**Hand-over after the visit to the hall operator**

The customer runs trade-fair and sports halls. At night, staff walk the rows with backpack sprayers. They want a self-driving disinfection fogger that drives set routes alone through the empty halls. Between this customer and two similar ones I expect 200 machines a year.

What they need:

- 16 litres of water-based disinfectant on board. At least 2.5 L/h of dry fog, with droplets under 10 µm so that seats don't get wet, leaving at least 1.1 m above the floor.
- 1.2 hours at full fog on one charge of a 37 V lithium battery.
- It must use their free-standing docks: two level contacts at the rear, 111 and 133 mm above the floor, 42 V, with an infrared beacon 195 mm up.
- It must pass a 450 mm gap, turn on the spot in a 900 mm aisle and stay under 1.5 m tall, so that staff see over it.
- No more than 50 kg empty: two people lift it into a van.
- Hard floors, uneven by up to 10 mm under the machine, and 1:12 ramps with a full load.
- If it drives into someone's leg at 0.3 m/s, it must stop before anything hard reaches them. It needs an emergency stop, and staff must be able to push it by hand with a flat battery.
- Taps are far from the halls. One person refills it, lifting 25 kg at most.
- While it works unattended, one stuck valve must not flood the floor.
- Staff set and start routes at the machine, standing.

Works cost should stay near 3,500 euros. We are a sheet-metal and machining shop. Two fitters must build four a week, and there is no money for large injection moulds.

The designer's answer:

**What the halls ask of it**

Full, the machine weighs about 60 kg: 44 kg empty and 16 kg of liquid. A 1:12 ramp then takes 60 × 9.81 × sin 4.8° = 49 N, and rolling adds about 12 N. Over a sharp hump the two drive wheels may carry everything, 294 N each. Someone will also lean on the controls. With the casters swung inward, a forward push of 120 N at 1.0 m tips even the full machine, so I take that as the load there.

**Making dry fog from a small battery**

Boiling 2.5 L/h takes 2.5 × 2.26 MJ / 3,600 s = 1.6 kW, which would empty the battery in a quarter of an hour. An air nozzle needs, by my assumption, 40 L/min at 3 bar. That is 92 W in theory and about 300 W through a small compressor, so the run time falls to about an hour.

I choose a submersible ultrasonic atomiser: ten 20 mm discs at 1.7 MHz, 200 W, rated at 3 L/h. At that frequency capillary waves give droplets near 3 µm. A 92 mm fan blows over the liquid and carries the fog up.

**Liquid above, battery below**

A tank in the base would lower the centre of mass, but it would need a pump and the battery's place. I put the tank on top and feed the basin by gravity. The price is a centre of mass about 410 mm up when full. On a sideways tilt of 10° with the casters swung inward, 43 Nm hold them down against 42 Nm. That is too close for an estimated centre of mass, so a tilt test must show whether any lifts.

The fog rises through a chimney moulded into the tank, then through a 75 mm PVC pipe to a 45° elbow. The elbow's lower lip is 1,270 mm up.

The tank stands on the basin's lid and lifts off to the front. Its interior, 271 × 364 × 213 mm less chimney, notches and filler bay, is about 18 L, so 16 L leaves air. Full, it weighs about 19 kg, with a handle at each end. A spring poppet shuts its outlet as it is lifted.

Two valves in series hold the liquid back: a solenoid valve, shut without current, and a float valve in the basin. If the float valve sticks, a second float closes the solenoid valve. A drain cock stuck open would empty the tank through the basin, so a push-on rubber cap closes its tail.

**Turning in a 900 mm aisle**

With the drive wheels at the rear, 200 mm behind the middle, the bumper's corners would sweep a circle of about 1.19 m. I put both drive wheels in the middle and four 75 mm casters at the corners. The furthest points are then the bumper's rounded corners, at √(165² + 357²) + 15 = 408 mm, which makes a 0.82 m circle.

Rigid drive wheels would hang free over a 10 mm dip. Each therefore slides on two 12 mm hardened rods in ball bushings, 15 mm up and 20 mm down. Four springs at 38 N and about 45 N of wheel weight give 197 N on the floor. In a 10 mm dip 167 N remain, which at a friction of 0.5 gives 83 N against the ramp's 61 N.

That 61 N on a 70 mm radius is 2.1 Nm a wheel. A worm gear would hold on a ramp, but nobody could push the machine. Gearless hub motors of 4 Nm rated and 10 Nm peak do the work and roll freely. With the drives cut, relays short the windings as a brake, and a hand switch under the left skirt opens the shorts.

**Soft contact**

A switching foam bumper, as wide as the body and 120 mm deep, gives 70 mm of soft travel. I reckon with the 66 kg that the weight limit allows, in a 10 mm dip and at a friction of only 0.4, where the drive wheels grip with 67 N. On the level, 0.3 m/s then takes 66 × 0.3² / (2 × 67) = 0.044 m, plus 5 mm to switch and 6 mm to react: 55 mm. Foam that stands only 41 mm ahead of the rigid parts would be 14 mm short. Down a 1:12 ramp the slope takes 54 N of the grip, so the controller must allow no more than 0.15 m/s there: 66 × 0.15² / (2 × (67 − 54)) = 0.057 m, plus 8 mm, makes 65 mm. To find its way and avoid most contacts, the machine has a lidar in a slot across the front and two depth cameras, one tilted down for feet and stairs, one up for table tops.

**Controls that stay when the tank goes**

A screen on top of the cabinet would have to come off with the tank. A three-post steel frame behind the cabinet carries it instead, centred 1.0 m up and leaning 30°. The stop button, the start button and the main switch sit there too, since on the rear panel they would be only about 185 mm up, out of a standing person's reach. Both buttons stand on top of the head, the switch in its left side. A 120 N push makes 77 Nm at the deck. Steel gussets tie the outer posts to the rails under the cabinet. If they take it all, each rail screw carries 38 Nm / 34 mm = 1.1 kN, or 130 MPa in an M4.

**What 200 a year and 3,500 euros allow**

- *Base, brackets and head:* steel sheet of 1.2 to 3 mm, laser cut, folded where needed and powder coated. A moulded shell would need large tools and still a frame inside. Bends stay simple and seams lie at edges. The shelf, the service plate and its drip shield are aluminium, and the screen clamps bare galvanised sheet.
- *Frame and cradle:* sawn steel tube, welded. The frame's corners are rolled strip, the feet turned.
- *Tank:* HDPE, rotomoulded with 4 mm walls. One cheap tool makes chimney, legs and filler bay together, but wants generous radii and draft.
- *Basin and cabinet covers:* vacuum formed over raised tools, in PP and ABS. The tub is ABS sheet, bent hot.
- *Hubs and axles:* turned. *Carriers and guide blocks:* milled from aluminium.
- *Grille and air duct:* nylon powder printing, because of undercuts and a twisting passage.
- *Handles and camera pods:* small injection moulds. *Tyres:* pressed rubber.
- *Gaskets:* cut from sheet foam.

Bought are the motor sets, bearings, casters, battery, motor driver, computers, lidar, depth cameras, touchscreen, bumper, atomiser, fan and valves.

**Leads and hoses**

The stop button drops a contactor that feeds drives and fogger; the computers stay on. Head leads run inside the middle post. Motor leads loop in the belly pan to follow the suspension. Two round plugs at the front join the fogger to the base. Feed and drain use 8 mm hose.

**Four a week with two fitters**

Chassis, shell, head and fogger are built separately. The wired shell is lowered over the chassis, held by ten M4 screws from below and plugged in through a rear hatch. The fogger is tested with water, set on four pilots and screwed down through the lid's leg holes. For cleaning, the tank comes off and a hand reaches the discs through a 170 × 84 mm window.

**Check against the brief**

- 16 L: met.
- Fog of 2.5 L/h: rated 3 L/h, to be tested. Droplets: about 3 µm by calculation, to be tested.
- Outlet height: met, 1,270 mm.
- 1.2 h: 385 Wh at 280 W needs 87% of the battery; to be tested.
- Docks: met; strips at 111 and 133 mm, receiver at 195 mm.
- 450 mm gap: met, 368 mm over the gusset screws and 411 mm over casters swung outward. Turning: met, 0.82 m. Height: met, 1,327 mm.
- Mass: 44 kg by estimate, to be weighed.
- Uneven floor: met for the drive wheels, 15 mm up and 20 mm down; the four unsprung casters may rock, and tipping must be worked out with one of them clear of the floor. Missed for sharp 10 mm sills. Ramp: met by calculation at a friction of 0.5; at 0.4 a dip leaves 67 N against 61 N, so the grip must be measured.
- Driving set routes: to be tested.
- Leg contact: met by calculation for a shin at the front, with 55 of 70 mm on the level; to be tested. Not shown going down a 1:12 ramp: 65 of 70 mm at 0.15 m/s hangs on an assumed friction, so the speed limit must follow from the measured grip. Missed for toes, and at the rear, the sides and the head, until switching edges guard them.
- Emergency stop: met on level floors, in an estimated 0.1 m and within a standing person's reach; missed on a ramp, where the machine creeps afterwards. Pushing by hand: met, about 12 N on the level with the shorts opened.
- Refilling: met, about 19 kg.
- Stuck valve: met for the two feed valves, and for the drain cock while its cap is on.
- Standing use: met; the screen, the main switch and the buttons are 1.0 to 1.1 m up.
- Four a week: to be tested.
- Cost: not costed; parts and hours must be priced against the 3,500 euros before release. Folded steel, sawn tube, one rotomould tool and small moulds serve it.

Weak spots, all still open:

- There is no holding brake. With the drives cut on a 1:12 ramp, the full machine creeps at up to an estimated 0.18 m/s. Both drive wheels need spring-applied brakes with a hand release, on the tyres because the hubs are full; even in a 10 mm dip, 83 N of grip then holds the ramp's 54 N at 66 kg.
- One charge fogs 3.6 L, so a filling needs several charges; the buyer must say whether that suits the nights' routes.
- Contact sensing covers only the front, 105 to 165 mm up. Switching edges must also guard rear, sides, toes and the head, which stands 95 mm out behind, within the 450 mm gap and clear of the charging strips. Reversing and turning must be slow enough to stop within their soft travel.
- A rearward pull of about 45 N on the screen can tip the empty machine. For 120 N to tip it neither way, full or empty, the inward-swung casters must touch down more than 2 × 120 / (50 × 9.81) = 0.49 m apart at 50 kg (the wheel springs help to tip it), now 0.35 m, with low ballast for balance; a layout must show that this base still turns in the 900 mm aisle with the foam, and the frame must bear the harder push.
- Small casters dislike sharp sills. At 10 mm the front pair needs 196 N × tan 42.8° = 181 N from rest, against 98 N of grip. Larger casters alone would not do, since the drive wheels, meeting the edge squarely, slip on it too: tan 31° = 0.6 against a friction of 0.5. So this is missed without ramped sills. The buyer must say where such sills lie.
- A split feed hose is not covered by the two valves, nor is an open drain cock without its cap. The solenoid valve must move ahead of the hose, to the tank's outlet, and a leak sensor in the tub must shut it.

The model that follows still lacks these changes. Switching edges, brakes, tipping, ramp grip, sills, the feed hose and the open costing hold up its release. The drain cap must be on before it runs unattended.

design.py (build123d, millimetres) builds the pieces and their assembly, and ends with product, the parts list, where each made piece names the folder of its shop programs. Part 1 of 4:

FILE: design.py
"""Self-driving disinfection fogger, 16 L. x runs across, +y is forward (lidar), the screen and the charging strips face -y."""

import functools
import math

from build123d import *


# Sheet
THIN, SHEET, THICK, PLATE = 1.2, 1.5, 2, 3
CLEAR = {3: 3.4, 4: 4.5, 5: 5.5, 6: 6.6}
CLINCH = {3: (4.2, 6.3, 1.5), 4: (5.4, 7.9, 2), 5: (6.4, 8.7, 2), 6: (8.7, 11, 4)}  # shank, body, height
WAY_HOLE, WAY_LIP = 25, 2.5  # the base's grommets, bore 20, pass a fitted XT60, MR30 or driver plug
GROMMET_HOLE, GROMMET_LIP = 22, 1.25  # those on the way to the head, bore 19.5, pass a moulded USB-A (16 x 8) or RJ45 plug beside the other leads
FOAM, FOAM_SQUEEZED = 6, 4  # closed-cell EPDM sponge, free and fitted
STUD_RECESS, STUD_RECESS_H = 6, 1  # room for a weld stud's flange

# Shell. Its welded panels share the robot's datum: the floor between the drive wheels.
HALF, REAR, FRONT, CHIN = 180, -270, 270, 252
SKIRT, DECK = 105, 360
WALL_TOP = DECK - THICK
SLOT_BACK, SLOT_LOW, SLOT_HIGH = 28, 208, 260
RETURN = 12
LUG_X, LUG_Y, LUG_W, LUG_EDGE, LIP_EDGE = 168, (-249, -130, 152, 243), 18, 158, 173
LUG_HOLE = 7  # under a captive washer: the welded shell may stray 1.5 each way
TAB_W, TAB_LOW = 124, 64
SILL_FROM, SILL_TO, SILL_DEPTH, SILL_SCREWS = TAB_W / 2 + SHEET, 112, 20, [(x, REAR + 12) for x in (85, -85)]  # the rear panel's lips
HATCH_W, HATCH_H, HATCH_Z = 194, 86, 301
HATCH_SCREWS = [(x, z) for z in (-38, 38) for x in (-92, 0, 92)]
OPENING_W, OPENING_H = 172, 62
VENT_D, VENT_PITCH, VENT_COLUMNS, VENT_ROWS, VENT_DROP = 2.4, 4, 43, 6, 19
BUTTON_HOLE = 16.2
WINDOW_Z, WINDOW_W, WINDOW_H, WINDOW_STUD = 195, 60, 42, 37
PORT_Z, PORT_W, PORT_H, PORT_PITCH, PORT_STUD = 157, 28, 8, 12, 24
ROCKER_W, ROCKER_H = 9, 13.6
STRIP_Z, STRIP_L, STRIP_W, STRIP_T, STRIP_PITCH, STRIP_STUD = 122, 86, 12, 3, 22, 30
DOCK_L, DOCK_H, DOCK_T, DOCK_PAD, DOCK_STUD, LUG_L = 118, 42, 8, 2, 53, 15
SONAR_X, SONAR_Z, SONAR_D, SONAR_RING, SONAR_RING_T = 15, 84, 16.2, 25, 1
POD_X, POD_Z, POD_TILT, POD_WALL, POD_DRAFT, POD_SET, POD_SCREW = 64, 310, 30, 2.5, 1, 8, 55  # one depth camera looks down for feet and stairs, one up for table tops
DEPTH_W, DEPTH_H, DEPTH_L, DEPTH_HOLES = 90, 25, 25, [(-22.5, 0), (22.5, 0)]
POD_RIM, POD_GASKET_T, POD_GAP, POD_WINDOW_W, POD_WINDOW_H = 11, 2, 1.3, 102, 48
BUMPER_Z, BUMPER_H, BUMPER_DEPTH, BUMPER_R, BUMPER_STUDS, BUMPER_LEAD = 135, 60, 120, 15, (-150, 0, 150), 120
SUPPLY_AT, SUPPLY_SIZE, SUPPLY_EARS = (-60, -70), (74, 74, 32), [(x, y) for x in (-44, 44) for y in (-25, 25)]  # the fogger's 36 V converter, cooled by the deck
GLAND_AT, GLAND_HOLE = [(-62, 215), (-94, 215)], 12.2

# Chassis
CHASSIS_LOW = SKIRT - PLATE
CHASSIS_HALF, CHASSIS_REAR, CHASSIS_FRONT = 177, -267, 251
BELLY_HALF, BELLY_REAR, BELLY_FRONT, BELLY_LOW, BELLY_FLANGE = 174, -80, 126, 33, 20
BELLY_BOLTS = [(x, y) for y in (BELLY_REAR - 12, BELLY_FRONT + 12) for x in (-135, -40, 40, 135)]
CASTER_AT = [(x, y) for y in (-205, 200) for x in (-140, 140)]
CASTER_D, CASTER_W, CASTER_TRAIL, CASTER_PLATE_T = 75, 25, 28, 2.5
CASTER_PLATE, CASTER_HOLES = 67, [(x, y) for x in (-25, 25) for y in (-25, 25)]
BATTERY_W, BATTERY_L, BATTERY_H, BATTERY_Y, PAD_L, PAD_W, PAD_R = 76, 195, 80, 23, 76, 60, 5
BAY_W, BAY_L = BATTERY_W + 2 * FOAM_SQUEEZED, BATTERY_L + 2 * FOAM_SQUEEZED  # the pack touches only sponge, and may be 2 over its size
BATTERY_LOW = BELLY_LOW + SHEET + FOAM_SQUEEZED
GUARD_Y, GUARD_L, GUARD_FOOT, GUARD_ROOF = 35, 140, 59.5, BATTERY_LOW + BATTERY_H + FOAM_SQUEEZED
GUARD_SCREWS = [(x, GUARD_Y + y) for x in (-52, 52) for y in (-55, 55)]
DRIVER_Y, DRIVER_SIZE = -152, (150, 97, 31)
DRIVER_HOLES, DRIVER_PLUGS = [(x, y) for x in (-70, 70) for y in (-35, 35)], (-52, -34, -10, 10, 34, 52)
MOTOR_WAY = (77, 102)
RELEASE_AT, RELEASE_D, RELEASE_W, RELEASE_H = (-105, -125), 20, 43, 55  # the brake release, turned from under the left skirt
LIDAR_Y, LIDAR_LOW, LIDAR_D, LIDAR_BODY, LIDAR_HEAD = 195, 190, 76, 29, 24
LIDAR_HOLES = [(x, y) for x in (-22, 22) for y in (-18, 18)]
BRACKET_FEET = [(x, y) for x in (-63, 63) for y in (-20, 20)]
POST_AT, POST_AF = [(-140, -140), (140, -140), (-68, 10), (68, 10)], 13
DECK_BUFFER, DECK_SINK = 6, 1
POST_L = (WALL_TOP - SKIRT - THICK - DECK_BUFFER + DECK_SINK) / 2
SHELF_LOW, SHELF_HALF, SHELF_REAR, SHELF_FRONT = SKIRT + POST_L, 155, -200, 22
SHELF_TOP = SHELF_LOW + THICK
SHELF_WAYS = [(x, -15) for x in (-35, 0, 35)]
COMPUTER_AT, COMPUTER_SIZE = (-58, -108), (112, 112, 45)
COMPUTER_HOLES = [(x, y) for x in (-25, 25) for y in (-62, 62)]
SPEAKER_AT, SPEAKER_EARS = (-115, -15), [(0, -27), (0, 27)]
CONTACTOR_AT, CONTACTOR_SIZE, CONTACTOR_EARS, CONTACTOR_POLE = (113, -15), (40, 28, 50), [(-27, 0), (27, 0)], 11

# Boards, with their plugs at (x, y) from the middle
BOARD_T = 1.6
POWER_AT, POWER_W, POWER_L, POWER_LIFT = (65, -120), 120, 140, 8
POWER_HOLES = [(x, y) for x in (-55, 55) for y in (-65, 65)]
POWER_PLUGS = {"battery": (-36, 60), "contactor": (10, 60), "drives": (36, 60), "coil": (46, 26), "brake": (52, -2), "bus": (52, -18), "computer": (-52, -20),
               "strips": (-42, -61), "loom": (-14, -61), "fogger": (14, -61), "fogger bus": (27, -62)}  # the last four take all leads of the shell, and lie behind the hatch
MEGA_FIT_PEG, MEGA_FIT_PEGS = 3, [(-8, -3.2), (8, -3.2)]  # the contactor's plug, Mega-Fit 2 x 2
# The shell loom's plug, Micro-Fit 2 x 12: each lead's own pairs of ways, toward +x
LOOM_PITCH, LOOM = 3, [("main switch", "KEY", "SWITCHED"), ("stop button", "+12V", "STOP"), ("head", "+12V", "GND"), ("start button", "+12V", "LIGHT"), ("start button", "START", "GND"),
                       ("dock eye", "EYE", "+5V"), ("dock eye", None, "GND"), ("left sonar", "LEFT_PING", "+5V"), ("left sonar", "LEFT_ECHO", "GND"),
                       ("right sonar", "RIGHT_PING", "+5V"), ("right sonar", "RIGHT_ECHO", "GND"), ("bumper", "BUMPER", "GND")]
BRAKE_Y, BRAKE_W, BRAKE_L, BRAKE_LIFT = 45, 84, 100, 6.5
BRAKE_HOLES = [(x, y) for x in (-33, 33) for y in (-45, 45)]
BRAKE_PLUGS = {"motor": (42, 28), "driver": (18, -50), "release": (15.5, -27), "interlock": (0, -27), "coils": (0, 43)}  # the first three on both sides
FOG_X, FOG_Z, FOG_W, FOG_L, FOG_LIFT = 38, 474, 100, 80, 14
FOG_HOLES = [(x, y) for x in (-45, 45) for y in (-35, 35)]
FOG_PLUGS = {"power": (-50, -16), "signal": (-50, 16), "atomiser": (0, -40), "fan": (-26, -40), "valve": (33, -40), "float": (50, -18), "low": (50, 0), "high": (50, 18)}

# Hub motor, with z outward from the middle of the tyre
WHEEL_X, WHEEL_D, TYRE_W, TYRE_R = 140, 140, 40, 5
AXLE_Z = WHEEL_D / 2
HUB_D, HUB_OUT, HUB_IN, HUB_FLOOR, HUB_BOSS = 120, 19, -15, 14, 25
ROTOR_D, ROTOR_BORE, ROTOR_W, MAGNETS = 106, 94, 22, 30
STATOR_D, STATOR_W, STATOR_BORE, STATOR_TEETH, STATOR_SEAT, SENSOR_Z = 93, 18, 17, 27, 6, -3
COVER_T, COVER_PCD, COVER_SCREWS, COVER_BOSS, COVER_TOP, COVER_NOSE = 4, 113, 6, 42, -6, -22
INNER_BEARING, OUTER_BEARING = (15, 20.4, 32, 9), (12, 17.1, 28, 8)  # 6002 and 6001: bore, inner ring, outside, width
SEAL = (15, 24, 5)
AXLE_END, AXLE_BORE, AXLE_BORE_TOP, AXLE_POINT, AXLE_FLAT, AXLE_FLAT_TO = -58, 7, 2, 1.3, 6.5, -28
LEAD_D, LEAD_Z, LEAD_SLOT, LEAD_FROM, LEAD_TO = 5, 2.5, 6, -8, 5  # the lead sweeps out of the bore through a slot, on a radius of 15
TIGHT, PLAY, END_FLOAT = 0.02, 0.04, 0.2
RING_GRIP = 0.025  # P7 seats, for bearings of clearance C3: the turning outer rings stay tight in aluminium to 70 C and more

# Suspension
GUIDE_X, ROD_Y, ROD_D, BUMP, DROOP = 99, 44, 12, 15, 20
BLOCK_W, CARRIER_L, CARRIER_TOP, CARRIER_LOW, ROD_SEAT, SET_X = 30, 112, AXLE_Z + 15, AXLE_Z - 12, 12, 7
GUIDE_L, GUIDE_H, GUIDE_LIP, GUIDE_WAY = 148, 56, 2, 15
LINEAR_D, LINEAR_L, LINEAR_PLAY = 21, 57, 0.03  # LM12LUU ball bushing, set in retaining compound
GUIDE_BOLTS, GUIDE_TAP = [(x, y) for x in (-7.5, 7.5) for y in (-67, 67)], 16
BUMP_D, BUMP_H, BUFFER_D, BUFFER_T = 16, SKIRT - CARRIER_TOP - BUMP, 20, 3
ROD_LOW, ROD_TOP = CARRIER_TOP - ROD_SEAT, SKIRT + GUIDE_H + DROOP + BUFFER_T
ROD_L, ROD_TAP = ROD_TOP - ROD_LOW, 14
SPRING_Y, POCKET_D, POCKET_H, SEAT_D, SEAT_H = 19, 20, 52, 19, 4
# Soft springs, 0.76 N/mm, so that their tolerance needs no setting: 38 N each as fitted, 23 N at full droop. With their own weight the drive wheels bear 197 N, and climb 8 degrees full at a friction of 0.5.
# Full or dry, with the casters swung inward, none lifts under 1.8 m/s2 (the driver starts at 0.5) or on a tilt of 10 degrees.
SPRING_D, SPRING_WIRE, SPRING_COILS, SPRING_FREE = 18, 1.6, 20, 126
SPRING_LOW = CARRIER_TOP - SEAT_H
SPRING_L = SKIRT + POCKET_H - SPRING_LOW

# Frame and cradle
FRAME_DEPTH, FRAME_TOP, FRAME_R = 30, 942, 35
FRAME_H, FRAME_Y = FRAME_TOP - DECK, REAR + FRAME_DEPTH / 2
POST_W, MIDDLE_W, SILL_H, LINTEL_H = 40, 30, 20, 40
SPAN, PANE_H = 2 * (HALF - POST_W), FRAME_H - SILL_H - LINTEL_H
TUBE_WALL, TUBE_R = 1.5, 2
FOOT_SCREWS, HEAD_SCREWS, HEAD_WAY, SILL_WAY = (-125, -25, 25, 125), (-70, -35, 35, 70), 25, 25
SOCKET_W, SOCKET_H, SOCKET_R, SOCKET_DROP = 27, 10, 1.5, 8
RAIL, RAIL_WALL, RAIL_R, RAIL_REAR, RAIL_FRONT = 20, 2, 2.5, REAR + FRAME_DEPTH, 156
RAIL_SCREWS, RAIL_VENT, RAIL_VENT_D = (-208, -174), -95, 7
BEARER_Y, BEARER_L = (-180, -35, 110), 2 * (HALF - RAIL)
BEARER_BOLT, CRADLE_BOLT, BEARER_HOLE = 88, 130, 10.2
RIVET_NUT = {4: (6, 9), 5: (7, 12)}  # outside, length
GUSSET_HIGH, GUSSET_TOP, GUSSET_SHOULDER, GUSSET_TIP, POST_SCREWS = 92, -238, -172, -164, (RAIL / 2, 73)

# Head
HEAD_HALF, HEAD_REAR, HEAD_KNEE, HEAD_H, HEAD_LEAN, HEAD_BACK = 103, -363, -207, 112, 30, 20
HEAD_LOW = FRAME_TOP + THICK
HEAD_TOP = HEAD_LOW + HEAD_H
HEAD_BROW, HEAD_FRONT = HEAD_REAR + HEAD_H * math.tan(math.radians(HEAD_LEAN)), HEAD_KNEE + HEAD_H * math.tan(math.radians(HEAD_BACK))
CHEEK_X, CHEEK_SCREWS = 91, (-330, -195)
BEZEL_H, BEZEL_T, BEZEL_R = 128, 3, 9
GLASS_W, GLASS_H, GLASS_R, SCREEN_W, SCREEN_H, SCREEN_T = 185, 106, 6, 166, 98, 15
CLAMP_X, CLAMP_Y, CLAMP_PITCH, CLAMP_L, CLAMP_STEP, CLAMP_FOOT = 72, -14, 26, 42, SCREEN_W / 2 + 2, 12
CAP_D, CAP_H, CAP_BORE, CAP_ROOF, CAP_PCD, CAP_TAP, LENS_D = 70, 52, 54, 4, 62, 9, 16
GREEN_X, ANTENNA_X = 72, -20
STOP_AT, START_AT, ROCKER_AT = (-72, FRAME_Y), (72, -226), (-230, 1000)  # the buttons on the hood (x, y), the main switch in the left cheek (y, z)
TABLET_Y, TABLET_LIFT, TABLET_HOLES = -210, 6, [(x, y) for x in (-45, 45) for y in (-20, 20)]

# Fogger cabinet. Its shells share the robot's datum.
CAB_Y, CAB_L, CAB_LOW, CAB_TOP, CAB_R, SEAM = -35, 372, 392, 768, 38, 547
CAB_REAR, CAB_FRONT, CAB_H = CAB_Y - CAB_L / 2, CAB_Y + CAB_L / 2, CAB_TOP - CAB_LOW
TUB_HALF, TUB_T, TUB_R, LINER_T = 142, 4, 6, 3
TUB_FLOOR = CAB_LOW + TUB_T
COVER_DEPTH, COVER_BEVEL, COVER_WALL, FORM_DRAFT, GLUE_LINE = 31, 14, 3, 3, 0.1
FOOT_D, FOOT_AT = 20, [(x, y) for x in (-BEARER_BOLT, BEARER_BOLT) for y in BEARER_Y[::2]]
PILOT_D, PILOT_H, PILOT_HOLE, FOOT_SPIGOT, FOOT_TAP = 10, 3.8, 12, 4, 13
PILLAR_AT = [(x, y) for x in (-125, 125) for y in BEARER_Y[::2]]
WEEP_AT = (0, 132)
SERVICE_Z, SERVICE_W, SERVICE_H, SERVICE_LAP = 478, 226, 104, 12  # the opening in the front wall, by which the basin's leads and hoses are joined
SERVICE_SCREWS = [(x, SERVICE_Z + way * (SERVICE_H + SERVICE_LAP) / 2) for x in (-SERVICE_W / 2, 0, SERVICE_W / 2) for way in (-1, 1)]
SHIELD_W, SHIELD_DEPTH, SHIELD_TOP, SHIELD_FOOT, SHIELD_SLOPE = 136, 32, 524, 11, 10
GRILLE_Z, GRILLE_W, GRILLE_H, GRILLE_T, INLET_W, INLET_H = 463, 166, 113, 2, 158, 102
SLOT_L, SLOT_H, SLOT_PITCH, SLOT_ROWS, BANK_PITCH, GRIP_ROWS = 46, 3.6, 7.2, 13, 52, 3
PULL_T, PULL_OUT, PULL_HOOK, POCKET_LOW = 2, 8.5, 4, 33
FILTER_T, BARBS = 6, [(-BANK_PITCH, 1), (BANK_PITCH, 1), (0, -1)]
COCK_AT, COCK_D = (108, 409), 8
LEVEL_Y, LEVEL_Z, LEVEL_D, LEVEL_WAY = 60, (570, 735), 20, (84, 420)
LID_T, MAT_T, GASKET_T, GASKET_GAP, SQUEEZE = 8, 2, 4, 2.6, 0.3
LID_TOP = SEAM - MAT_T
LID_LOW = LID_TOP - LID_T
MIST_W, MIST_REAR, MIST_FRONT = 170, -80, 4  # with the tank off, a hand reaches every disc through this window in the lid
TANK_SEAL, TANK_SEAL_W, TANK_SEAL_T = (-90, 90, -84, 58), 6, 4
SEAM_SEAL_W = 12
TANK_SEAL_LOW = LID_TOP - (TANK_SEAL_T - MAT_T) / 2
BASIN_Y, BASIN_W, BASIN_L, BASIN_H, BASIN_T, BASIN_RIM, BASIN_R, BASIN_DRAFT = CAB_Y, 220, 200, 100, 3, 18, 28, 4
BASIN_TOP = LID_LOW - GASKET_GAP
BASIN_LOW = BASIN_TOP - BASIN_H
BASIN_SCREWS = [(x, y) for x in (-121, 121) for y in (-55, 55)] + [(x, y) for x in (-70, 70) for y in (-111, 111)]
ATOMISER_Y, ATOMISER_SIZE, STEM_X, DISC_PITCH = -2, (172, 76, 28), 70, 34
FLOAT_AT, DRAIN_AT, FEED_AT, SHUT_OFF_AT, FITTING_HOLE, WASHER_T = (-52, 67), (78, -67), (0, 67), (52, 67), 12.5, 2
FITTINGS = [(-STEM_X, ATOMISER_Y), (STEM_X, ATOMISER_Y), FLOAT_AT, DRAIN_AT, FEED_AT, SHUT_OFF_AT]
STEM_L, DRAIN_DROP, TAIL_D, TAIL_L, TAIL_BORE = 14, 21, 6, 14, 4  # the fittings' threads, elbows and hose tails
SOLENOID_D, SOLENOID_L = 24, 46
FAN, FAN_T, FAN_PITCH, FAN_Y = 92, 25, 82.5, -183
FAN_WIRE, FAN_RINGS, FAN_RING_PITCH = 1.6, 5, 8  # the standard wire guard of a 92 mm fan
NOSE_W, NOSE_H, NOSE_R, NOSE_Z, NOSE_FROM, NOSE_TO, DUCT_T, HANGER_X, HANGER_Y = FAN, 22, 6, 513, 42, 78, 2, 22, 18
TANK_HALF, TANK_T, TANK_R, NOTCH_DEPTH, NOTCH_LOW = TUB_HALF - 2.5, 4, 6, 30, 709
CHIMNEY_D, CHIMNEY_DRAFT = 90, 1.5
RIB_Y, RIB_L, RIB_R, RIB_H = 115, 100, 24, 5  # they keep the tank's floor flat, and the liquid runs round their ends
LEG_AT, LEG_D, LEG_H, LEG_HOLE = FOOT_AT, 36, 25, 42  # set down, the tank stands on these with its outlet clear
WELL_AT, WELL_D, WELL_DEPTH, WELL_DRAFT, FILL_D = (0, 80), 100, 22, 3, 48  # 19 of finger room round the cap; open to the front, so spills run off
VALVE_AT, VALVE_WAY, OUTLET_D, BOSS_D, BOSS_H, BOSS_PILOT = (SHUT_OFF_AT[0], BASIN_Y + SHUT_OFF_AT[1]), 44, 22, 36, 4, 3
# The nipple runs in its bore on both sides of a 19 x 3 ring of 50 Shore EPDM. That is squeezed 20%, and still 17% on the far side when the tank leans on the bore; about 30 N to pull.
CUP_WAY, NIPPLE_PLAY, NIPPLE_L, NIPPLE_BORE, NIPPLE_GROOVE, NIPPLE_CORD, NIPPLE_RING, NIPPLE_GROOVE_W = 23.8, 0.2, 18, 14.5, 19, 3, 12.5, 4
NIPPLE_D = CUP_WAY - NIPPLE_PLAY
POPPET_D, POPPET_HEAD, POPPET_LIFT, CLIP_Z, CLIP_D, CLIP_T = 5, 18, 3, 3, 4, 0.7
POPPET_COIL, POPPET_WIRE, POPPET_COILS, POPPET_FREE = 7.5, 0.6, 6, 25  # 4 N when shut
CUP_LOW, CUP_SEAT, CUP_WEB, CUP_TAP = 511, SEAM - NIPPLE_L - 1, 3, 11  # the valve socket in the lid
POPPET_L, POPPET_SPRING_L = SEAM + BOSS_PILOT + WASHER_T + POPPET_LIFT - CUP_SEAT, SEAM - CUP_SEAT - CLIP_Z - CLIP_T
FLOAT_D, FLOAT_H, FLOAT_REST, FLOAT_LIFT, FEED_BORE = 40, 20, 35, 6, 3  # shuts with about 25 of liquid over the discs; 0.13 N of spare lift against 0.02 on the seat
FLOAT_SEAT = FLOAT_REST + FLOAT_H + FLOAT_LIFT
HANDLE_L, HANDLE_W, HANDLE_H, HANDLE_R, HANDLE_LOW = 276, 25, 18, 14, CAB_TOP - 20
HANDLE_X, HANDLE_Z, HANDLE_WALL, HANDLE_RIB, HANDLE_DRAFT, HANDLE_ACCESS, FLANGE_D, FLANGE_T = 100, HANDLE_LOW + 8, 3.5, 2, 1, 9.5, 10, 1
COLLAR_D, COLLAR_NECK, COLLAR_H, COLLAR_PLUG, COLLAR_PLUG_L = 130, 94, 23, 88, 24
COLLAR_GROOVE, RING_T, RING_W, RING_DROP = 83.5, 4, 8, 14  # a sponge band, squeezed 28%: about 35 N to pull
PIPE_D, PIPE_WALL, PIPE_SOCKET = 75, 2.3, 40
ELBOW_D, ELBOW_SOCKET, ELBOW_R, ELBOW_ANGLE, ELBOW_AIM, ELBOW_LOW = 80, 30, 40, 45, -15, 1219
PIPE_LOW = CAB_TOP + COLLAR_H - PIPE_SOCKET
PIPE_L = ELBOW_LOW + ELBOW_SOCKET - PIPE_LOW

X, Y, UP, DOWN, LEFT, BACK = (1, 0, 0), (0, 1, 0), (0, 0, 1), (0, 0, -1), (-1, 0, 0), (0, -1, 0)
BOTTOM, TOP = (Align.CENTER, Align.CENTER, Align.MIN), (Align.CENTER, Align.CENTER, Align.MAX)
CUT = Mode.SUBTRACT
PANEL = Plane.XZ.offset(-REAR)
SCREEN = Plane((0, (HEAD_REAR + HEAD_BROW) / 2, HEAD_LOW + HEAD_H / 2), X, (0, -math.cos(math.radians(HEAD_LEAN)), math.sin(math.radians(HEAD_LEAN))))


def outline(corners):
    """A face through corners (u, v), or (u, v, radius) where they are rounded."""
    spots, turns, edges = [Vector(c[0], c[1]) for c in corners], [], []
    for k, (p, corner) in enumerate(zip(spots, corners)):
        r = corner[2] if len(corner) > 2 else 0
        a, b = (spots[k - 1] - p).normalized(), (spots[(k + 1) % len(spots)] - p).normalized()
        half = math.radians(a.get_angle(b)) / 2
        turns.append((p + a * r / math.tan(half), p + (a + b).normalized() * (r / math.sin(half) - r), p + b * r / math.tan(half)) if r else (p,))
    for turn, following in zip(turns, turns[1:] + turns[:1]):
        if len(turn) == 3:
            edges.append(Edge.make_three_point_arc(*turn))
        if (turn[-1] - following[0]).length > 1e-6:
            edges.append(Edge.make_line(turn[-1], following[0]))
    face = Face(Wire(edges))
    return face if face.normal_at().Z > 0 else -face


def folded(path, t, r=None):
    """The section of a bent sheet that lies to the left of the path; the inside radius is r, or one thickness."""
    r, spots = r or t, [Vector(*p) for p in path]
    normals = [Vector(a.Y - b.Y, b.X - a.X).normalized() for a, b in zip(spots, spots[1:])]
    near, far = [], []
    for p, a, b in zip(spots, normals[:1] + normals, normals + normals[-1:]):
        q, turn = p + (a + b) * t / (1 + a.dot(b)), a.cross(b).Z
        radii = (0, 0) if abs(turn) < 1e-6 else (r + t, r) if turn > 0 else (r, r + t)
        near.append((p.X, p.Y, radii[0]))
        far.append((q.X, q.Y, radii[1]))
    return outline(near + far[::-1])


def turned(corners):
    """A half section (radius, z) about the z axis."""
    return Plane.XZ * outline(corners)


def oblong(u0, u1, v0, v1, r=0):
    return outline([(u0, v0, r), (u1, v0, r), (u1, v1, r), (u0, v1, r)])


def discs(spots, d, plane=Plane.XY):
    return [plane * Pos(*p) * Face(Wire.make_circle(d / 2)) for p in spots]


def block(x0, x1, y0, y1, z0, z1):
    return Solid.make_box(x1 - x0, y1 - y0, z1 - z0, Plane((x0, y0, z0)))


def about(centre, spots):
    return [(centre[0] + x, centre[1] + y) for x, y in spots]


def ring(d, count, start=0):
    return [(d / 2 * math.cos(math.radians(start + 360 * k / count)), d / 2 * math.sin(math.radians(start + 360 * k / count))) for k in range(count)]


def level(z):
    return Plane.XY.offset(z)


# ---- Shell

def make_rear_panel():
    with BuildPart() as panel:
        extrude(level(SKIRT) * folded([(-HALF, REAR + RETURN), (-HALF, REAR), (HALF, REAR), (HALF, REAR + RETURN)], SHEET), WALL_TOP - SKIRT)
        extrude(PANEL * outline([(-TAB_W / 2, TAB_LOW, 2), (TAB_W / 2, TAB_LOW, 2), (TAB_W / 2, SKIRT), (-TAB_W / 2, SKIRT)]), -SHEET)
        for left in (SILL_FROM, -SILL_TO):
            add(block(left - SHEET, left + SILL_TO - SILL_FROM + SHEET, REAR, INSIDE, SKIRT, SKIRT + 3 * SHEET), mode=CUT)
            extrude(Plane.YZ.offset(left) * folded([(REAR, SKIRT + 4 * SHEET), (REAR, SKIRT), (REAR + SILL_DEPTH, SKIRT)], SHEET), SILL_TO - SILL_FROM)
        extrude(discs(SILL_SCREWS, CLINCH[4][0], level(SKIRT)), SHEET, mode=CUT)
        with BuildSketch(PANEL):
            with Locations((0, HATCH_Z)):
                RectangleRounded(OPENING_W, OPENING_H, 4)
                with Locations(*HATCH_SCREWS):
                    Circle(CLINCH[3][0] / 2)
            with Locations((0, WINDOW_Z)):
                RectangleRounded(WINDOW_W + 0.6, WINDOW_H + 0.6, 1)
            with Locations((0, PORT_Z)), GridLocations(0, PORT_PITCH, 1, 2):
                RectangleRounded(PORT_W + 0.6, PORT_H + 0.6, 1)
            with Locations((0, STRIP_Z)), GridLocations(0, STRIP_PITCH, 1, 2):
                SlotOverall(STRIP_L + 3.6, STRIP_W + 3.6)
            with Locations((-SONAR_X, SONAR_Z), (SONAR_X, SONAR_Z)):
                Circle(SONAR_D / 2)
        extrude(amount=-SHEET, mode=CUT)
    return panel.part


@functools.cache
def make_right_side():
    rear, bend = REAR + RETURN, 2 * SHEET
    with BuildPart() as side:
        extrude(Plane.XZ.offset(-rear) * folded([(LUG_EDGE, SKIRT), (HALF, SKIRT), (HALF, WALL_TOP)], SHEET), rear - FRONT)
        slot = [(CHIN, 0), (FRONT + 1, 0), (FRONT + 1, SLOT_HIGH), (SLOT_BACK, SLOT_HIGH), (SLOT_BACK, SLOT_LOW, SHEET), (CHIN, SLOT_LOW, bend)]
        extrude(Plane.YZ * outline(slot), HALF, mode=CUT)
        for a, b in zip(LUG_Y, LUG_Y[1:]):  # the lip is cut back between the lugs, for the wheel and the caster nuts
            extrude(level(SKIRT) * oblong(LUG_EDGE - 5, LIP_EDGE, a + LUG_W / 2, b - LUG_W / 2, 2), SHEET, mode=CUT)
        extrude(discs([(LUG_X, y) for y in LUG_Y], CLINCH[4][0], level(SKIRT)), SHEET, mode=CUT)
    return side.part


def make_left_side():
    with BuildPart() as side:
        add(mirror(make_right_side(), Plane.YZ, mode=Mode.PRIVATE))
    return side.part


def make_chin():
    """The lower front, the floor of the lidar slot and its back wall."""
    half, low = HALF - SHEET, SKIRT + SHEET
    with BuildPart() as chin:
        extrude(Plane.YZ * folded([(CHIN, low), (CHIN, SLOT_LOW), (SLOT_BACK, SLOT_LOW), (SLOT_BACK, SLOT_HIGH)], SHEET), half, both=True)
        chamfer(chin.edges().filter_by(Axis.Y).group_by(Axis.Z)[0], SHEET)
        extrude(discs([(0, LIDAR_Y)], LIDAR_D + 4, level(SLOT_LOW)), -SHEET, mode=CUT)
        for xs, d in ((BUMPER_STUDS, CLEAR[4] + 0.5), ([BUMPER_LEAD], 8)):
            extrude(discs([(x, BUMPER_Z) for x in xs], d, Plane.XZ.offset(-CHIN)), SHEET, mode=CUT)
    return chin.part


def make_brow():
    """The roof of the lidar slot and the upper front."""
    with BuildPart() as brow:
        extrude(Plane.YZ * folded([(SLOT_BACK - SHEET, SLOT_HIGH), (FRONT, SLOT_HIGH), (FRONT, WALL_TOP)], SHEET), HALF - SHEET, both=True)
        with BuildSketch(Plane.XZ.offset(-FRONT)):
            with Locations((-POD_X, POD_Z), (POD_X, POD_Z)):
                RectangleRounded(*POD_OPENING)
            with Locations(*POD_SCREWS):
                Circle(CLINCH[3][0] / 2)
        extrude(amount=SHEET, mode=CUT)
    return brow.part


POD_W, POD_H = DEPTH_W + 1 + 2 * POD_WALL, DEPTH_H + 1 + 2 * POD_WALL
POD_OPENING = POD_W + 2.5, POD_H / math.cos(math.radians(POD_TILT)) + 6, 1
POD_SEAT = Plane((0, 0, 0), X, (0, -math.sin(math.radians(POD_TILT)), math.cos(math.radians(POD_TILT)))).offset(-POD_SET - DEPTH_L)
POD_FLANGE, POD_EARS = Plane(POD_SEAT.location.inverse()), [(-POD_SCREW, 0), (POD_SCREW, 0)]


def pod_cup(wall=0.0):
    """The pod's outside, or with wall its inside; z = 0 is the camera's seat."""
    with BuildPart() as cup:
        with BuildSketch(level(wall - POD_WALL)):
            RectangleRounded(POD_W - 2 * wall, POD_H - 2 * wall, 5 - wall)
        extrude(amount=2 * DEPTH_L, taper=-POD_DRAFT)
    return cup.part


def pod_flange():
    return oblong(-POD_SCREW - 6, POD_SCREW + 6, -POD_H / 2 - POD_RIM, POD_H / 2 + POD_RIM, 5)


def pod_blank():
    with BuildPart() as pod:
        add(pod_cup())
        split(bisect_by=POD_FLANGE, keep=Keep.BOTTOM)
        extrude(POD_FLANGE * pod_flange(), THICK / math.cos(math.radians(POD_TILT)), dir=UP)
        add(pod_cup(POD_WALL), mode=CUT)
        with BuildSketch():
            RectangleRounded(18, 12, 3)
            with Locations(*DEPTH_HOLES):
                Circle(CLEAR[3] / 2)
        extrude(amount=-POD_WALL, mode=CUT)
    return pod.part


def make_camera_pod():
    """A slanted pocket behind a flange."""
    with BuildPart() as pod:
        add(pod_blank())
        extrude(discs(POD_EARS, CLEAR[3], POD_FLANGE), THICK, mode=CUT)
    return pod.part


def make_pod_gasket():
    with BuildPart() as gasket:
        with BuildSketch():
            add(pod_flange())
            RectangleRounded(*POD_OPENING, mode=CUT)
            with Locations(*POD_EARS):
                Circle(CLEAR[3] / 2, mode=CUT)
        extrude(amount=POD_GASKET_T)
    return gasket.part


def make_pod_window():
    """Taped all round on the pod's flange: what runs down the brow stays outside.."""
    with BuildPart() as window:
        with BuildSketch():
            RectangleRounded(POD_WINDOW_W, POD_WINDOW_H, 4)
        extrude(amount=THICK)
    return window.part


def make_deck():
    with BuildPart() as deck:
        with BuildSketch():
            add(outline([(-HALF, REAR, 2 * SHEET), (HALF, REAR, 2 * SHEET), (HALF, FRONT), (-HALF, FRONT)]))
            for spots, d in (([(x, FRAME_Y) for x in FOOT_SCREWS], CLEAR[5]), (CRADLE_BOLTS, CLINCH[5][0]), ([(0, FRAME_Y)], GROMMET_HOLE), (GLAND_AT, GLAND_HOLE),
                             (about(SUPPLY_AT, SUPPLY_EARS), 3)):
                with Locations(*spots):
                    Circle(d / 2, mode=CUT)
        extrude(amount=THICK)
    return deck.part


def make_hatch():
    with BuildPart() as hatch:
        with BuildSketch() as plate:
            RectangleRounded(HATCH_W, HATCH_H, 3)
            with Locations(*HATCH_SCREWS):
                Circle(CLEAR[3] / 2, mode=CUT)
        vents = [place * Wire.make_circle(VENT_D / 2) for place in Pos(0, -VENT_DROP) * GridLocations(VENT_PITCH, VENT_PITCH, VENT_COLUMNS, VENT_ROWS)]
        extrude(Face(plate.face().outer_wire(), [*plate.face().inner_wires(), *vents]), THIN)
    return hatch.part


def make_dock_block():
    """Insulates the charging strips: its two pads stand through the rear panel.."""
    with BuildPart() as dock:
        with BuildSketch():
            RectangleRounded(DOCK_L, DOCK_H, 4)
        extrude(amount=-DOCK_T)
        with BuildSketch():
            with GridLocations(0, STRIP_PITCH, 1, 2):
                SlotOverall(STRIP_L + 3, STRIP_W + 3)
        extrude(amount=DOCK_PAD)
        with GridLocations(2 * STRIP_STUD, STRIP_PITCH, 2, 2):
            Hole(CLEAR[4] / 2)
        with GridLocations(2 * DOCK_STUD, 0, 2, 1):
            CounterBoreHole(CLEAR[3] / 2, STUD_RECESS / 2, STUD_RECESS_H)
    return dock.part


def make_charging_strip():
    with BuildPart() as strip:
        with BuildSketch():
            SlotOverall(STRIP_L, STRIP_W)
            with GridLocations(2 * STRIP_STUD, 0, 2, 1):
                Circle(2, mode=CUT)
        extrude(amount=STRIP_T)
    return strip.part


# ---- Chassis but for the belly pan

def make_chassis():
    inner, outer, tyre, carrier = GUIDE_X - BLOCK_W / 2 - 6, WHEEL_X + HUB_BOSS + 1.5, WHEEL_D / 2 + 3, CARRIER_L / 2 + 3
    well = [(inner, -carrier, 4), (WHEEL_X - 24, -carrier, 4), (WHEEL_X - 24, -tyre, 4), (outer, -tyre, 4), (outer, tyre, 4), (WHEEL_X - 24, tyre, 4), (WHEEL_X - 24, carrier, 4), (inner, carrier, 4)]
    with BuildPart() as chassis:
        with BuildSketch():
            add(oblong(-CHASSIS_HALF, CHASSIS_HALF, CHASSIS_REAR, CHASSIS_FRONT, 4))
            add(oblong(-TAB_W / 2 - 2, TAB_W / 2 + 2, REAR - 10, REAR + 48, 6), mode=CUT)
            add([outline(well), Rot(0, 0, 180) * outline(well)], mode=CUT)
            with Locations((0, BATTERY_Y)):
                RectangleRounded(BAY_W, BAY_L, 3, mode=CUT)
            for spots, d in ((CASTER_BOLTS, CLINCH[6][0]), (BELLY_BOLTS, CLINCH[5][0]), (CHASSIS_NUTS, CLINCH[4][0]), (SHELL_SCREWS, LUG_HOLE), (POST_AT + BLOCK_BOLTS, CLEAR[6]), (CHASSIS_WAYS, WAY_HOLE),
                             ([RELEASE_AT], RELEASE_D + 0.4)):
                with Locations(*spots):
                    Circle(d / 2, mode=CUT)
        extrude(amount=PLATE)
    return chassis.part


def make_belly_pan():
    bend, top = 2 * SHEET, CHASSIS_LOW
    with BuildPart() as pan:
        lengthwise = [(BELLY_REAR + SHEET - BELLY_FLANGE, top - SHEET), (BELLY_REAR, top - SHEET), (BELLY_REAR, BELLY_LOW), (BELLY_FRONT, BELLY_LOW), (BELLY_FRONT, top - SHEET), (BELLY_FRONT - SHEET + BELLY_FLANGE, top - SHEET)]
        extrude(Plane.YZ * folded(lengthwise, SHEET), BELLY_HALF - bend, both=True)
        across = [(-BELLY_HALF, top - 0.5), (-BELLY_HALF, BELLY_LOW), (BELLY_HALF, BELLY_LOW), (BELLY_HALF, top - 0.5)]
        extrude(Plane.XZ.offset(-BELLY_REAR - bend) * folded(across, SHEET), BELLY_REAR - BELLY_FRONT + 2 * bend)
        opening = oblong(WHEEL_X - TYRE_W / 2 - 3.5, WHEEL_X + HUB_BOSS + 2, -WHEEL_D / 2 - 1.5, WHEEL_D / 2 + 1.5, 4)
        extrude([level(BELLY_LOW) * (side * opening) for side in SIDES], SHEET, mode=CUT)
        extrude(discs(BELLY_BOLTS, CLEAR[5] + 0.5, level(top)), -SHEET, mode=CUT)
    return pan.part


def hat(half, high, foot, length, feet):
    """A bracket that stands on two feet at z = 0; half and high are inside sizes."""
    with BuildPart() as bracket:
        extrude(Plane.XZ * folded([(-foot, 0), (-half, 0), (-half, high), (half, high), (half, 0), (foot, 0)], SHEET), length / 2, both=True)
        extrude(discs(feet, CLEAR[4] + 0.5), SHEET, mode=CUT)
    return bracket.part


def make_battery_guard():
    with BuildPart() as guard:
        add(hat(BAY_W / 2, GUARD_ROOF - SKIRT, GUARD_FOOT, GUARD_L, about((0, -GUARD_Y), GUARD_SCREWS)))
        extrude(discs(about((0, BRAKE_Y - GUARD_Y), BRAKE_HOLES), CLINCH[3][0], level(GUARD_ROOF - SKIRT)), SHEET, mode=CUT)
    return guard.part


def make_lidar_bracket():
    high = LIDAR_LOW - SKIRT - SHEET
    with BuildPart() as bracket:
        add(hat(50, high, 71, 60, BRACKET_FEET))
        extrude(discs(LIDAR_HOLES, CLEAR[3], level(high)), SHEET, mode=CUT)
    return bracket.part


def make_battery_pad():
    """Stuck on all six sides of the pack; those at its sides and ends cover the chassis plate's edge."""
    with BuildPart() as pad:
        with BuildSketch():
            RectangleRounded(PAD_L, PAD_W, PAD_R)
        extrude(amount=FOAM)
    return pad.part


def make_shelf():
    with BuildPart() as shelf:
        extrude(Plane.XZ.offset(-SHELF_REAR) * folded([(-SHELF_HALF, 16), (-SHELF_HALF, 0), (SHELF_HALF, 0), (SHELF_HALF, 16)], THICK), SHELF_REAR - SHELF_FRONT)
        for spots, d in ((POST_AT, CLEAR[6]), (SHELF_WAYS, WAY_HOLE), (about(POWER_AT, POWER_HOLES) + about(SPEAKER_AT, SPEAKER_EARS), CLINCH[3][0]),
                         (about(COMPUTER_AT, COMPUTER_HOLES) + about(CONTACTOR_AT, CONTACTOR_EARS), CLINCH[4][0])):
            extrude(discs(spots, d), THICK, mode=CUT)
    return shelf.part


POST_TAP = 16


def hexagon_post(length):
    with BuildPart() as post:
        with BuildSketch():
            RegularPolygon(POST_AF / 2, 6, major_radius=False)
        extrude(amount=length)
        for end in (Plane.XY.rotated((180, 0, 0)), level(length)):  # M6 in both ends
            with Locations(end):
                Hole(3, POST_TAP)
                Hole(2.5, POST_TAP + 3)
    return post.part


def make_deck_post():
    return hexagon_post(POST_L)


def make_deck_buffer():
    with BuildPart() as buffer:
        revolve(turned([(0, -10), (3, -10), (3, 0), (6, 0), (6, DECK_BUFFER, 1), (0, DECK_BUFFER)]))
    return buffer.part


def circuit_board(width, length, holes):
    with BuildPart() as board:
        with BuildSketch():
            RectangleRounded(width, length, 3)
            with Locations(*holes):
                Circle(1.6, mode=CUT)
        extrude(amount=BOARD_T)
    return board.part


def make_power_board():
    with BuildPart() as board:
        add(circuit_board(POWER_W, POWER_L, POWER_HOLES))
        with Locations(*about(POWER_PLUGS["contactor"], MEGA_FIT_PEGS)):
            Hole(MEGA_FIT_PEG / 2)
    return board.part


def make_brake_board():
    return circuit_board(BRAKE_W, BRAKE_L, BRAKE_HOLES)


def make_fogger_board():
    return circuit_board(FOG_W, FOG_L, FOG_HOLES)


# ---- Hub motor and suspension

HUB_TAP, HUB_RELIEF = 8, 20
HUB_OUTSIDE = [(17, HUB_BOSS), (23, HUB_OUT), (HUB_D / 2 - 1, HUB_OUT), (HUB_D / 2, HUB_OUT - 1), (HUB_D / 2, HUB_IN)]
HUB_INSIDE = [(ROTOR_D / 2 + 0.5, HUB_IN), (ROTOR_D / 2, HUB_IN + 0.5), (ROTOR_D / 2, ROTOR_W / 2), (ROTOR_D / 2 - 3, ROTOR_W / 2), (ROTOR_D / 2 - 3, HUB_FLOOR), (OUTER_BEARING[2] / 2 + 0.5, HUB_FLOOR),
              ((OUTER_BEARING[2] - RING_GRIP) / 2, HUB_FLOOR + 0.5), ((OUTER_BEARING[2] - RING_GRIP) / 2, HUB_FLOOR + OUTER_BEARING[3]), (HUB_RELIEF / 2, HUB_FLOOR + OUTER_BEARING[3])]


def make_hub():
    relief = HUB_FLOOR + OUTER_BEARING[3] + 1
    with BuildPart() as hub:
        revolve(turned([(0, HUB_BOSS), *HUB_OUTSIDE, *HUB_INSIDE, (HUB_RELIEF / 2, relief), (0, relief)]))
        extrude(discs(ring(COVER_PCD, COVER_SCREWS), 3, level(HUB_IN)), HUB_TAP, mode=CUT)
        extrude(discs(ring(COVER_PCD, COVER_SCREWS), 2.5, level(HUB_IN)), HUB_TAP + 2, mode=CUT)
    return hub.part


SPIGOT_R, SPIGOT_TOP = (ROTOR_D - PLAY) / 2, HUB_IN + 1.5
COVER_INNER_FACE = [(COVER_BOSS / 2 - 0.5, COVER_TOP), (COVER_BOSS / 2, COVER_TOP - 0.5), (COVER_BOSS / 2, SPIGOT_TOP), (SPIGOT_R - 0.4, SPIGOT_TOP), (SPIGOT_R, SPIGOT_TOP - 0.4), (SPIGOT_R, HUB_IN), (HUB_D / 2, HUB_IN)]
COVER_OUTER_FACE = [(17, COVER_NOSE), (20, HUB_IN - COVER_T), (HUB_D / 2 - 0.5, HUB_IN - COVER_T), (HUB_D / 2, HUB_IN - COVER_T + 0.5)]
COVER_SEAT = [(INNER_BEARING[2] / 2 + 0.5, COVER_TOP), ((INNER_BEARING[2] - RING_GRIP) / 2, COVER_TOP - 0.5), ((INNER_BEARING[2] - RING_GRIP) / 2, COVER_TOP - INNER_BEARING[3]), (11, COVER_TOP - INNER_BEARING[3])]
COVER_SEAL = [(SEAL[1] / 2 + 0.5, COVER_NOSE), (SEAL[1] / 2, COVER_NOSE + 0.5), (SEAL[1] / 2, COVER_NOSE + SEAL[2]), (11, COVER_NOSE + SEAL[2])]


def make_hub_cover():
    with BuildPart() as cover:
        revolve(turned([*COVER_INNER_FACE, *COVER_OUTER_FACE[::-1], *COVER_SEAL, *COVER_SEAT[::-1]]))
        with PolarLocations(COVER_PCD / 2, COVER_SCREWS):
            Hole(CLEAR[3] / 2)
    return cover.part


# The inner rings stand still: the 6002 locates the wheel on a k5 seat, and the 6001 slides on the g6 tip.
AXLE_TIP, SHANK_R, SEAT_R, CORE_R, TIP_R = HUB_FLOOR + OUTER_BEARING[3], (INNER_BEARING[0] - PLAY) / 2, (INNER_BEARING[0] + TIGHT / 4) / 2, (STATOR_BORE + 2 * TIGHT) / 2, (OUTER_BEARING[0] - TIGHT / 2) / 2
AXLE_INNER = [(SHANK_R - 1, AXLE_END), (SHANK_R, AXLE_END + 1), (SHANK_R, COVER_TOP - INNER_BEARING[3] - 1), (SEAT_R, COVER_TOP - INNER_BEARING[3]), (SEAT_R, COVER_TOP), (10, COVER_TOP)]
AXLE_OUTER = [(TIP_R - 0.5, AXLE_TIP), (TIP_R, AXLE_TIP - 0.5), (TIP_R, HUB_FLOOR - END_FLOAT), (CORE_R - 0.5, HUB_FLOOR - END_FLOAT), (CORE_R, HUB_FLOOR - END_FLOAT - 0.5), (CORE_R, STATOR_SEAT), (10, STATOR_SEAT)]


def make_axle():
    with BuildPart() as axle:
        revolve(turned([(AXLE_BORE / 2, AXLE_END), *AXLE_INNER, *AXLE_OUTER[::-1], (0, AXLE_TIP), (0, AXLE_BORE_TOP + AXLE_POINT), (AXLE_BORE / 2, AXLE_BORE_TOP)]))
        add(block(-10, 10, AXLE_FLAT, 10, AXLE_END, AXLE_FLAT_TO), mode=CUT)
        with BuildSketch(Plane.XZ):
            with Locations((0, (LEAD_FROM + LEAD_TO) / 2)):
                SlotOverall(LEAD_TO - LEAD_FROM, LEAD_SLOT, rotation=90)
        extrude(amount=-11, mode=CUT)
    return axle.part


def make_lead_bush():
    """Grips the lead in the axle's mouth."""
    with BuildPart() as bush:
        revolve(turned([(LEAD_D / 2, -4), (4, -4), (5, 0), (AXLE_BORE / 2 + 0.2, 0), (AXLE_BORE / 2 + 0.2, 8), (LEAD_D / 2, 8)]))
    return bush.part


def make_tyre():
    bore = HUB_D / 2 + 0.05
    with BuildPart() as tyre:
        revolve(turned([(bore, -TYRE_W / 2), (WHEEL_D / 2, -TYRE_W / 2, TYRE_R), (WHEEL_D / 2, TYRE_W / 2, TYRE_R), (bore, TYRE_W / 2)]))
    return tyre.part

def make_stator():
    """Laminations with their coils, on a dished web: the lead and the sensor board both lie on its inboard side."""
    with BuildPart() as stator:
        with BuildSketch():
            Circle(STATOR_D / 2)
            Circle(STATOR_D / 2 - 2, mode=CUT)
            with PolarLocations(STATOR_D / 2 - 1, STATOR_TEETH, 180 / STATOR_TEETH):
                Rectangle(4, 2, mode=CUT)
        extrude(amount=STATOR_W / 2, both=True)
        revolve(turned([(STATOR_BORE / 2, STATOR_SEAT), (30, STATOR_SEAT), (30, SENSOR_Z + 1.5), (25, SENSOR_Z + 1.5), (25, SENSOR_Z), (30, SENSOR_Z), (30, -STATOR_W / 2), (34, -STATOR_W / 2), (34, STATOR_W / 2),
                        (13, STATOR_W / 2), (13, HUB_FLOOR - 1), (STATOR_BORE / 2, HUB_FLOOR - 1)]))
        coil = Solid.extrude(Plane.YZ.offset(33.5) * oblong(-3.4, 3.4, -12.5, 12.5, 3), (11.5, 0, 0))
        with PolarLocations(0, STATOR_TEETH):
            add(coil)
    return stator.part


def make_magnet_ring():
    with BuildPart() as rotor:
        with BuildSketch():
            Circle(ROTOR_D / 2 - 0.02)
            Circle(ROTOR_BORE / 2, mode=CUT)
            with PolarLocations(ROTOR_BORE / 2 + 1, MAGNETS):
                Rectangle(4, 1.2, mode=CUT)
        extrude(amount=ROTOR_W / 2, both=True)
    return rotor.part


def make_sensor_board():
    """Three Hall sensors and the encoder's read head."""
    with BuildPart() as board:
        revolve(turned([(14, 0), (29.5, 0), (29.5, -BOARD_T), (14, -BOARD_T)]))
        with Locations((0, 0, -BOARD_T)), PolarLocations(25, 4, 30, 160):
            Box(4, 5, 1, align=TOP)
    return board.part


def sleeve(bore, outside, length):
    with BuildPart() as piece:
        Cylinder(outside / 2, length, align=BOTTOM)
        Hole(bore / 2)
    return piece.part


def make_inner_ring(size):
    return sleeve(size[0], size[1], size[3])


def make_outer_ring(size):
    return sleeve(size[1] + 0.6, size[2], size[3])


def make_lip_seal():
    bore, outside, width = SEAL[0] - 0.5, SEAL[1] + 0.25, SEAL[2]  # free sizes of lip and rim
    with BuildPart() as seal:
        revolve(turned([(bore / 2, 0), (outside / 2, 0), (outside / 2, width), (outside / 2 - 1.5, width), (outside / 2 - 1.5, 1.5), (bore / 2 + 1.2, 1.5), (bore / 2 + 1.2, width - 1), (bore / 2, width - 1)]))
    return seal.part


def make_carrier():
    top = CARRIER_TOP - AXLE_Z
    with BuildPart() as carrier:
        with BuildSketch(level(top)):
            RectangleRounded(BLOCK_W, CARRIER_L, 3)
        extrude(amount=CARRIER_LOW - CARRIER_TOP)
        with Locations(Plane.YZ):
            Hole(INNER_BEARING[0] / 2)
        with Locations(at(0, 0, CARRIER_LOW - AXLE_Z, DOWN)), GridLocations(0, 2 * ROD_Y, 1, 2):
            CounterSinkHole(CLEAR[6] / 2, 1.12 * 6, counter_sink_angle=90)
        for y, d, depth in ((ROD_Y, ROD_D, ROD_SEAT), (SPRING_Y, SEAT_D, SEAT_H)):
            extrude(discs([(0, -y), (0, y)], d, level(top)), -depth, mode=CUT)
        extrude(discs([(-SET_X, 0), (SET_X, 0)], 6), top, mode=CUT)
    return carrier.part


def make_guide_block():
    with BuildPart() as guide:
        with BuildSketch():
            RectangleRounded(BLOCK_W, GUIDE_L, 3)
        extrude(amount=GUIDE_H)
        for y, d, depth in ((ROD_Y, GUIDE_WAY, GUIDE_H), (ROD_Y, LINEAR_D + LINEAR_PLAY, GUIDE_H - GUIDE_LIP), (SPRING_Y, POCKET_D, POCKET_H)):
            extrude(discs([(0, -y), (0, y)], d), depth, mode=CUT)
        extrude(discs(GUIDE_BOLTS, 6), GUIDE_TAP, mode=CUT)
        extrude(discs(GUIDE_BOLTS, 5), GUIDE_TAP + 3, mode=CUT)
    return guide.part


ROD_R = (ROD_D - PLAY) / 2


def make_guide_rod():
    with BuildPart() as rod:
        Cylinder(ROD_R, ROD_L, align=BOTTOM)
        chamfer(rod.edges().filter_by(GeomType.CIRCLE), 0.5)
        for end in (Plane.XY.rotated((180, 0, 0)), level(ROD_L)):  # M6 in both ends
            with Locations(end):
                Hole(3, ROD_TAP)
                Hole(2.5, ROD_TAP + 3)
    return rod.part


def make_linear_bearing():  # drawn without its balls and seals
    with BuildPart() as bearing:
        Cylinder(LINEAR_D / 2, LINEAR_L, align=TOP)
        chamfer(bearing.edges().filter_by(GeomType.CIRCLE), 0.5)
        Hole(ROD_D / 2)
    return bearing.part


def make_spring():
    return sleeve(SPRING_D - 2 * SPRING_WIRE, SPRING_D, SPRING_L)  # the room that the coils take as fitted


def make_droop_buffer():
    return sleeve(ROD_D - 0.3, BUFFER_D, BUFFER_T)


def make_bump_pad():
    with BuildPart() as pad:
        Cone(0.42 * BUMP_D, BUMP_D / 2, BUMP_H, align=TOP)
    return pad.part


# ---- Casters: z = 0 is the floor under the swivel

def make_caster_plate():
    with BuildPart() as plate:
        with BuildSketch(level(CHASSIS_LOW)):
            RectangleRounded(CASTER_PLATE, CASTER_PLATE, 6)
            with Locations(*CASTER_HOLES):
                Circle(CLEAR[6] / 2, mode=CUT)
        extrude(amount=-CASTER_PLATE_T)
        revolve(turned([(0, CHASSIS_LOW - 1), (24, CHASSIS_LOW - 1), (24, CHASSIS_LOW - 8, 2), (6, CHASSIS_LOW - 8), (6, CHASSIS_LOW - 17.2), (14, CHASSIS_LOW - 17.2), (14, CHASSIS_LOW - 20), (0, CHASSIS_LOW - 20)]))
    return plate.part


def make_caster_fork():
    crown, axle, gap = CHASSIS_LOW - 8.1, CASTER_D / 2, CASTER_W / 2 + 2
    with BuildPart() as fork:
        revolve(turned([(6.05, crown), (27, crown, 3), (27, crown - 9), (6.05, crown - 9)]))
        leg = outline([(-20, crown - 8), (-14, 62, 15), (CASTER_TRAIL - 4, axle - 13, 9), (CASTER_TRAIL + 13, axle - 3, 9), (20, crown - 8)])
        for way in (-1, 1):
            extrude(Plane.YZ.offset(way * gap) * leg, way * 2.5)
        with BuildSketch(Plane.YZ):
            with Locations((CASTER_TRAIL, axle)):
                Circle(4)
        extrude(amount=gap, both=True)
        for way in (-1, 1):
            with BuildSketch(Plane.YZ.offset(way * (gap + 2.5))):
                with Locations((CASTER_TRAIL, axle)):
                    RegularPolygon(6, 6, major_radius=False)
            extrude(amount=way * 2.5)
    return fork.part


def make_caster_hub():
    half = CASTER_W / 2
    with BuildPart() as hub:
        revolve(turned([(4.03, -half - 1.9), (11, -half - 1.9), (12, -half + 3), (23, -half + 3), (24, -half), (28, -half), (28, -3), (30, -3), (30, 3), (28, 3), (28, half), (24, half), (23, half - 3), (12, half - 3), (11, half + 1.9), (4.03, half + 1.9)]))
    return hub.part


def make_caster_tread():
    half = CASTER_W / 2
    with BuildPart() as tread:
        revolve(turned([(28, -half), (CASTER_D / 2, -half, 7), (CASTER_D / 2, half, 7), (28, half), (28, 3), (30, 3), (30, -3), (28, -3)]))
    return tread.part


# ---- Frame: welded from rectangular tube

def box_tube(w, h, wall=TUBE_WALL, r=TUBE_R):
    with BuildSketch() as section:
        RectangleRounded(w, h, r)
        RectangleRounded(w - 2 * wall, h - 2 * wall, r - wall, mode=CUT)
    return section.face()


POST_KNEE = FRAME_H - LINTEL_H


def make_frame_post():
    """z = 0 is the deck, +x is outward. Its top is cut round to take the corner strip."""
    out = POST_W / 2
    waste = outline([(out - THICK, POST_KNEE), (out + 1, POST_KNEE), (out + 1, FRAME_H), (-out - 1, FRAME_H), (-out - 1, FRAME_H - THICK), (out - THICK, FRAME_H - THICK, FRAME_R - THICK)])
    with BuildPart() as post:
        extrude(box_tube(POST_W, FRAME_DEPTH), FRAME_H - THICK)
        extrude(Plane.XZ * waste, FRAME_DEPTH, both=True, mode=CUT)
        extrude(discs([(0, z) for z in POST_SCREWS], RIVET_NUT[4][0], Plane.YZ), POST_W, mode=CUT)
    return post.part


def make_frame_corner():
    with BuildPart() as corner:
        extrude(Plane.XZ * folded([(POST_W / 2, POST_KNEE), (POST_W / 2, FRAME_H), (-POST_W / 2, FRAME_H)], THICK, FRAME_R - THICK), FRAME_DEPTH / 2, both=True)
    return corner.part


def make_frame_mullion():
    with BuildPart() as mullion:
        extrude(box_tube(MIDDLE_W, FRAME_DEPTH), PANE_H)
    return mullion.part


def make_frame_lintel():
    with BuildPart() as lintel:
        extrude(Plane.YZ * box_tube(FRAME_DEPTH, LINTEL_H), SPAN / 2, both=True)
        Hole(HEAD_WAY / 2)
        extrude(discs([(x, 0) for x in HEAD_SCREWS], RIVET_NUT[4][0]), LINTEL_H, mode=CUT)
        with BuildSketch(Plane.XZ.offset(FRAME_DEPTH / 2)):
            with Locations((0, LINTEL_H / 2 - SOCKET_DROP)):
                RectangleRounded(SOCKET_W, SOCKET_H, SOCKET_R)
        extrude(amount=-TUBE_WALL, mode=CUT)
    return lintel.part


def make_frame_sill():
    with BuildPart() as sill:
        extrude(Plane.YZ * box_tube(FRAME_DEPTH, SILL_H), SPAN / 2, both=True)
        Hole(SILL_WAY / 2)
        extrude(discs([(x, 0) for x in FOOT_SCREWS], RIVET_NUT[5][0]), -SILL_H, mode=CUT)
    return sill.part


def square_tube():
    return box_tube(RAIL, RAIL, RAIL_WALL, RAIL_R)


def make_rail():
    with BuildPart() as rail:
        extrude(Plane.XZ.offset(-RAIL_REAR) * square_tube(), RAIL_REAR - RAIL_FRONT)
        extrude(discs([(y, 0) for y in RAIL_SCREWS], RIVET_NUT[4][0], Plane.YZ) + discs([(RAIL_VENT, 0)], RAIL_VENT_D, Plane.YZ), RAIL, both=True, mode=CUT)
    return rail.part


def make_bearer():
    """Its upper holes take the feet, and let the cradle's screws down to its lower wall."""
    with BuildPart() as bearer:
        extrude(Plane.YZ * square_tube(), BEARER_L / 2, both=True)
        with GridLocations(2 * CRADLE_BOLT, 0, 2, 1):
            Hole(CLEAR[6] / 2)
        extrude(discs([(way * x, 0) for x in (BEARER_BOLT, CRADLE_BOLT) for way in (-1, 1)], BEARER_HOLE), RAIL, mode=CUT)
    return bearer.part


FOOT_H = CAB_LOW - DECK - RAIL
FOOT_UPPER = [(PILOT_D / 2 - 1, FOOT_H + PILOT_H), (PILOT_D / 2, FOOT_H + PILOT_H - 1), (PILOT_D / 2, FOOT_H), (FOOT_D / 2, FOOT_H)]
FOOT_LOWER = [(PILOT_D / 2 - 0.5, -FOOT_SPIGOT), (PILOT_D / 2, 0.5 - FOOT_SPIGOT), (PILOT_D / 2, 0), (FOOT_D / 2, 0)]
